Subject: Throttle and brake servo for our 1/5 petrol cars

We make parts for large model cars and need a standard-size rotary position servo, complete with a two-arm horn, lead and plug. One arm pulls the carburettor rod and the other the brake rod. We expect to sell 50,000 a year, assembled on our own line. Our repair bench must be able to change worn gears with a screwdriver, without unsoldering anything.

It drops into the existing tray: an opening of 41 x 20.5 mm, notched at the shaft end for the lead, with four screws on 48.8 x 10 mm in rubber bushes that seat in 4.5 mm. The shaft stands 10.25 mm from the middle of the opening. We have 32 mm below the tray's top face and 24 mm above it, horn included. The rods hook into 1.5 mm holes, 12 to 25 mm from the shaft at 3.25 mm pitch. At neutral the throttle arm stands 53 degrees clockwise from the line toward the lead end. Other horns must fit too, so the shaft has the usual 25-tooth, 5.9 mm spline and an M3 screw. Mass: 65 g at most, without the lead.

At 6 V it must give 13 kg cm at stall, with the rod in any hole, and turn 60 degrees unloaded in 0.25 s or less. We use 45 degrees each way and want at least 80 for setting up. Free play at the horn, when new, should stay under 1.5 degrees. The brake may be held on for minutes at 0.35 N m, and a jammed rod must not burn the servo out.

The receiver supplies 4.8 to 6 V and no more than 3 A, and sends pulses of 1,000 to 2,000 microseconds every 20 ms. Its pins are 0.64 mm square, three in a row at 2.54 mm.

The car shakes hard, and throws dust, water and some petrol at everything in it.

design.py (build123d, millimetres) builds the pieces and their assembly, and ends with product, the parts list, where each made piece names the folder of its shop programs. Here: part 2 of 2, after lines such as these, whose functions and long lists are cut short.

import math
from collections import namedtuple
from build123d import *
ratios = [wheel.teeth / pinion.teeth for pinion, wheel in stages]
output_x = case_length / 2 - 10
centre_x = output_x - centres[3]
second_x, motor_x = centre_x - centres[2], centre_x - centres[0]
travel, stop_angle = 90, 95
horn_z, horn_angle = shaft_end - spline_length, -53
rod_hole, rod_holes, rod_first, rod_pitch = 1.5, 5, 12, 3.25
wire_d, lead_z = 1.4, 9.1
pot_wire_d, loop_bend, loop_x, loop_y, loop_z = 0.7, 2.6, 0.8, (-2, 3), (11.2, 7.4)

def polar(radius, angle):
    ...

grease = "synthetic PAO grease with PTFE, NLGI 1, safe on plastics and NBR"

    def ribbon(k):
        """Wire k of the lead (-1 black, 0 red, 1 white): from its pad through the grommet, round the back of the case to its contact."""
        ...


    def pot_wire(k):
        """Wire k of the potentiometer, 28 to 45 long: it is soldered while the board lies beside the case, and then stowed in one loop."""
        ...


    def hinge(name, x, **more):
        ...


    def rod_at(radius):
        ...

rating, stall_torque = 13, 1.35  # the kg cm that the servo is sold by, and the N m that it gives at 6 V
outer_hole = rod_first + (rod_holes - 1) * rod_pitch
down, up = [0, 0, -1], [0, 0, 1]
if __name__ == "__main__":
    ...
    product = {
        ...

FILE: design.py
        # The two gear pins are a push fit, and captive between blind holes in deck and cover. The moulds' core pins are trimmed at the first shots, to hold the seats within 0.02.
        "joins": [
            ["Motor pinion-1", "Motor rotor-1", "press"],
            ["First wheel-1", "First pinion-1", "overmould"],
            ["Second wheel-1", "Second pinion-1", "press"],
            ["Third wheel-1", "Third pinion-1", "press"],
            ["Pinion bush-1", "Third pinion-1", "press"],
            ["Centre insert-1", "Middle case-1", "press"],
            ["Centre insert-2", "Gear cover-1", "press"],
            ["Tower insert-1", "Gear cover-1", "press"],
            ["Upper bearing outer ring-1", "Gear cover-1", "press"],
            ["Lower bearing outer ring-1", "Output gear-1", "press"],
            ["Potentiometer coupler-1", "Output gear-1", "press"],
            ["Potentiometer coupler-1", "Potentiometer shaft-1", "press"],
            ["Horn-1", "Output gear-1", "press"],
            ["Control board-1", "Motor can-1", "solder"],
            ["Board pad-1", "Bottom cover-1", "glue"],
            ["Conformity label-1", "Middle case-1", "glue"],
            ["Warranty label-1", "Middle case-1", "glue"],
            ["Warranty label-1", "Bottom cover-1", "glue"],
            ["Inspection label-1", "Middle case-1", "glue"],
        ],
        "joints": [
            hinge("output", output_x, range=[-travel, travel]),
            hinge("third gear", centre_x),
            hinge("second gear", second_x),
            hinge("first gear", centre_x),
            hinge("rotor", motor_x),
        ],
        "stops": [{"joint": "output", "at": end, "between": ["Output gear-1", "Gear cover-1"]} for end in (-stop_angle, stop_angle)],
        "couples": [
            {"follows": "third gear", "drive": "output", "ratio": -ratios[3], "between": ["Third pinion-1", "Output gear-1"]},
            {"follows": "second gear", "drive": "third gear", "ratio": -ratios[2], "between": ["Second pinion-1", "Third wheel-1"]},
            {"follows": "first gear", "drive": "second gear", "ratio": -ratios[1], "between": ["First pinion-1", "Second wheel-1"]},
            {"follows": "rotor", "drive": "first gear", "ratio": -ratios[0], "between": ["Motor pinion-1", "First wheel-1"]},
        ],
        # Behind the 0.25 ohm of lead and bridge the motor stalls at 2.26 A and 8.1 mN m; through 219 to 1, greased, at 76% that is 1.35 N m.
        # The rated torque takes 0.7 A and 1.2 W, and may be held for long; more is cut back to that after a few seconds.
        "drives": [{"joint": "output", "by": ["Motor can-1", "Motor rotor-1"], "rated": 0.42, "peak": stall_torque, "speed": 300, "brake": False}],
        # A servo is rated at stall: this is the rod's level pull on the outer hole, not a weight that it carries
        "tools": [{"on": "Horn-1", "at": rod_at(outer_hole), "payload_kg": 10 * rating / outer_hole}],
        # Supply: 4.8 to 6 V, 2.3 A stalled, from the receiver by the red and black wires to J1; it feeds the bridge and the regulator U2.
        # Logic: 3.3 V, 10 mA, from U2 to the controller U1, the gates, the potentiometer and the thermistor.
        # Motor: the bridge Q1 to Q4 (5 A, interlocked by Q5 and Q6, with 1 ms of dead time and a brake state) drives the two tags that are soldered into M1.
        # Protection: U1's program cuts a stall back to a third after about 5 s, and switches off while the thermistor R3 at the motor is over 80 C. Before a reversal it holds the bridge in its brake state until the motor has slowed to a tenth.
        # Potentiometer: three wires to the pads RV1, its wiper read by U1.
        # Command: the white wire, through R1 to U1; R8 holds it low if it is open. There is no holding brake or stop button; without pulses the bridge is open and the horn can be turned back.
        "cables": [
            *({"d": wire_d, "finish": f"{colour} plastic", "through": ribbon(k)} for k, colour in ((-1, "black"), (0, "red"), (1, "white"))),
            *({"d": pot_wire_d, "finish": f"{colour} plastic", "through": pot_wire(k)} for k, colour in ((-1, "black"), (0, "yellow"), (1, "red"))),
        ],
        "order": [
            {"put": ["Middle case-1"]},
            # The three inserts are pressed in warm on a guide pin, so that the nylon flows into their knurl
            {"put": ["Centre insert-1"], "from": up, "travel": 10},
            # The potentiometer comes with its three wires soldered on: red at its clockwise end, yellow at the wiper, black at the other end
            {"put": ["Potentiometer body-1", "Potentiometer shaft-1"], "from": down, "travel": 35},
            {"put": ["Potentiometer screw-1", "Potentiometer screw-2"], "from": down, "travel": 22},
            # The shaft's rear end stands on an anvil while a flat ram presses the pinion flush with its front end
            {"group": "motor", "steps": [{"put": ["Motor can-1", "Motor rotor-1"]}, {"put": ["Motor pinion-1"], "from": up, "travel": 5}]},
            # The motor's marked tag goes to +y, into the round pad of M1: plus on it turns motor and horn clockwise from above, and the wiper's reading rises
            {"put": ["@motor"], "from": down, "travel": 28},
            {"put": ["Motor screw-1", "Motor screw-2"], "from": up, "travel": 15},
            # Both pins, the gears' bores, end faces and teeth, the lower bearing's spigot and the shaft seal are greased as they go in, 0.3 g in all
            {"put": ["Centre pin-1", "Tower pin-1"], "from": up, "travel": 15, "grease": grease},
            # The first wheel isn't pushed on, but moulded round its pinion
            {"group": "first", "steps": [{"put": ["First pinion-1"]}, {"put": ["First wheel-1"], "from": down, "travel": 4}]},
            {"put": ["@first"], "from": up, "travel": 16, "grease": grease},
            {"group": "second", "steps": [{"put": ["Second wheel-1"]}, {"put": ["Second pinion-1"], "from": up, "travel": 6}]},
            {"put": ["@second"], "from": up, "travel": 14, "grease": grease},
            {"group": "shaft", "steps": [
                {"put": ["Output gear-1"]},
                {"put": ["Potentiometer coupler-1"], "from": down, "travel": 8},
                {"put": ["Lower bearing inner ring-1", "Lower bearing outer ring-1"], "from": down, "travel": 8},
            ]},
            {"put": ["@shaft"], "from": up, "travel": 14, "grease": grease},
            {"group": "third", "steps": [
                {"put": ["Third pinion-1"]},
                {"put": ["Pinion bush-1"], "from": up, "travel": 9},
                {"put": ["Third wheel-1"], "from": up, "travel": 6},
            ]},
            {"put": ["@third"], "from": up, "travel": 18, "grease": grease},
            {"put": ["Case seal-2"], "from": up, "travel": 20},
            {"group": "cover", "steps": [
                {"put": ["Gear cover-1"]},
                {"put": ["Centre insert-2", "Tower insert-1"], "from": down, "travel": 12},
                {"put": ["Upper bearing inner ring-1", "Upper bearing outer ring-1"], "from": down, "travel": 13},
            ]},
            {"put": ["@cover"], "from": up, "travel": 20},
            {"put": [*(f"Long case screw-{n}" for n in (1, 2, 3, 4)), "Short case screw-1", "Short case screw-2"], "from": up, "travel": 25},
            {"put": ["Shaft seal-1"], "from": up, "travel": 8, "grease": grease},
            # The lead is bonded into its grommet, and all six wires are soldered to the board outside the case. Grommet and board go in together.
            # From the board's open underside the motor's tags are then soldered, and U1 is programmed and its neutral trimmed at TP1.
            {"put": ["Grommet-1", "Control board-1"], "from": down, "travel": 15},
            {"put": ["Case seal-1"], "from": down, "travel": 8},
            # The pad presses the board against the motor's end and the two ribs
            {"group": "tray", "steps": [{"put": ["Bottom cover-1"]}, {"put": ["Board pad-1"], "from": up, "travel": 10}]},
            {"put": ["@tray"], "from": down, "travel": 10},
            {"put": [f"Short case screw-{n}" for n in (3, 4, 5, 6)], "from": down, "travel": 18},
            {"put": ["Horn-1"], "from": up, "travel": 8},
            {"put": ["Horn screw-1"], "from": up, "travel": 12},
            *({"put": [f"{kind} label-1"], "from": [-1, 0, 0], "travel": 12} for kind in ("Conformity", "Warranty", "Inspection")),
            # The contacts are crimped to the lead before they snap into the housing
            {"put": ["Plug housing-1", "Plug contact-1", "Plug contact-2", "Plug contact-3"], "from": [-1, 0, 0], "travel": 15},
        ],
        "show": [
            {"move": {"output": 45}, "seconds": 0.8},
            {"move": {"output": -45}, "seconds": 1.2},
            {"move": {"output": 85}, "seconds": 1.4},
            {"move": {"output": -85}, "seconds": 1.6},
            {"move": {"output": 0}, "seconds": 1},
        ],
        "part_of": "1/5 scale model car",
        "spec": {
            "grams": 55,
            "volts": 6,
            "loads": [
                {"joint": "output", "newton_metres": stall_torque},
                *({"on": "Horn-1", "newtons": round(1000 * stall_torque / r), "way": [*polar(1, horn_angle + 90), 0], "at": rod_at(r)} for r in (rod_first, outer_hole)),
            ],
        },
    }
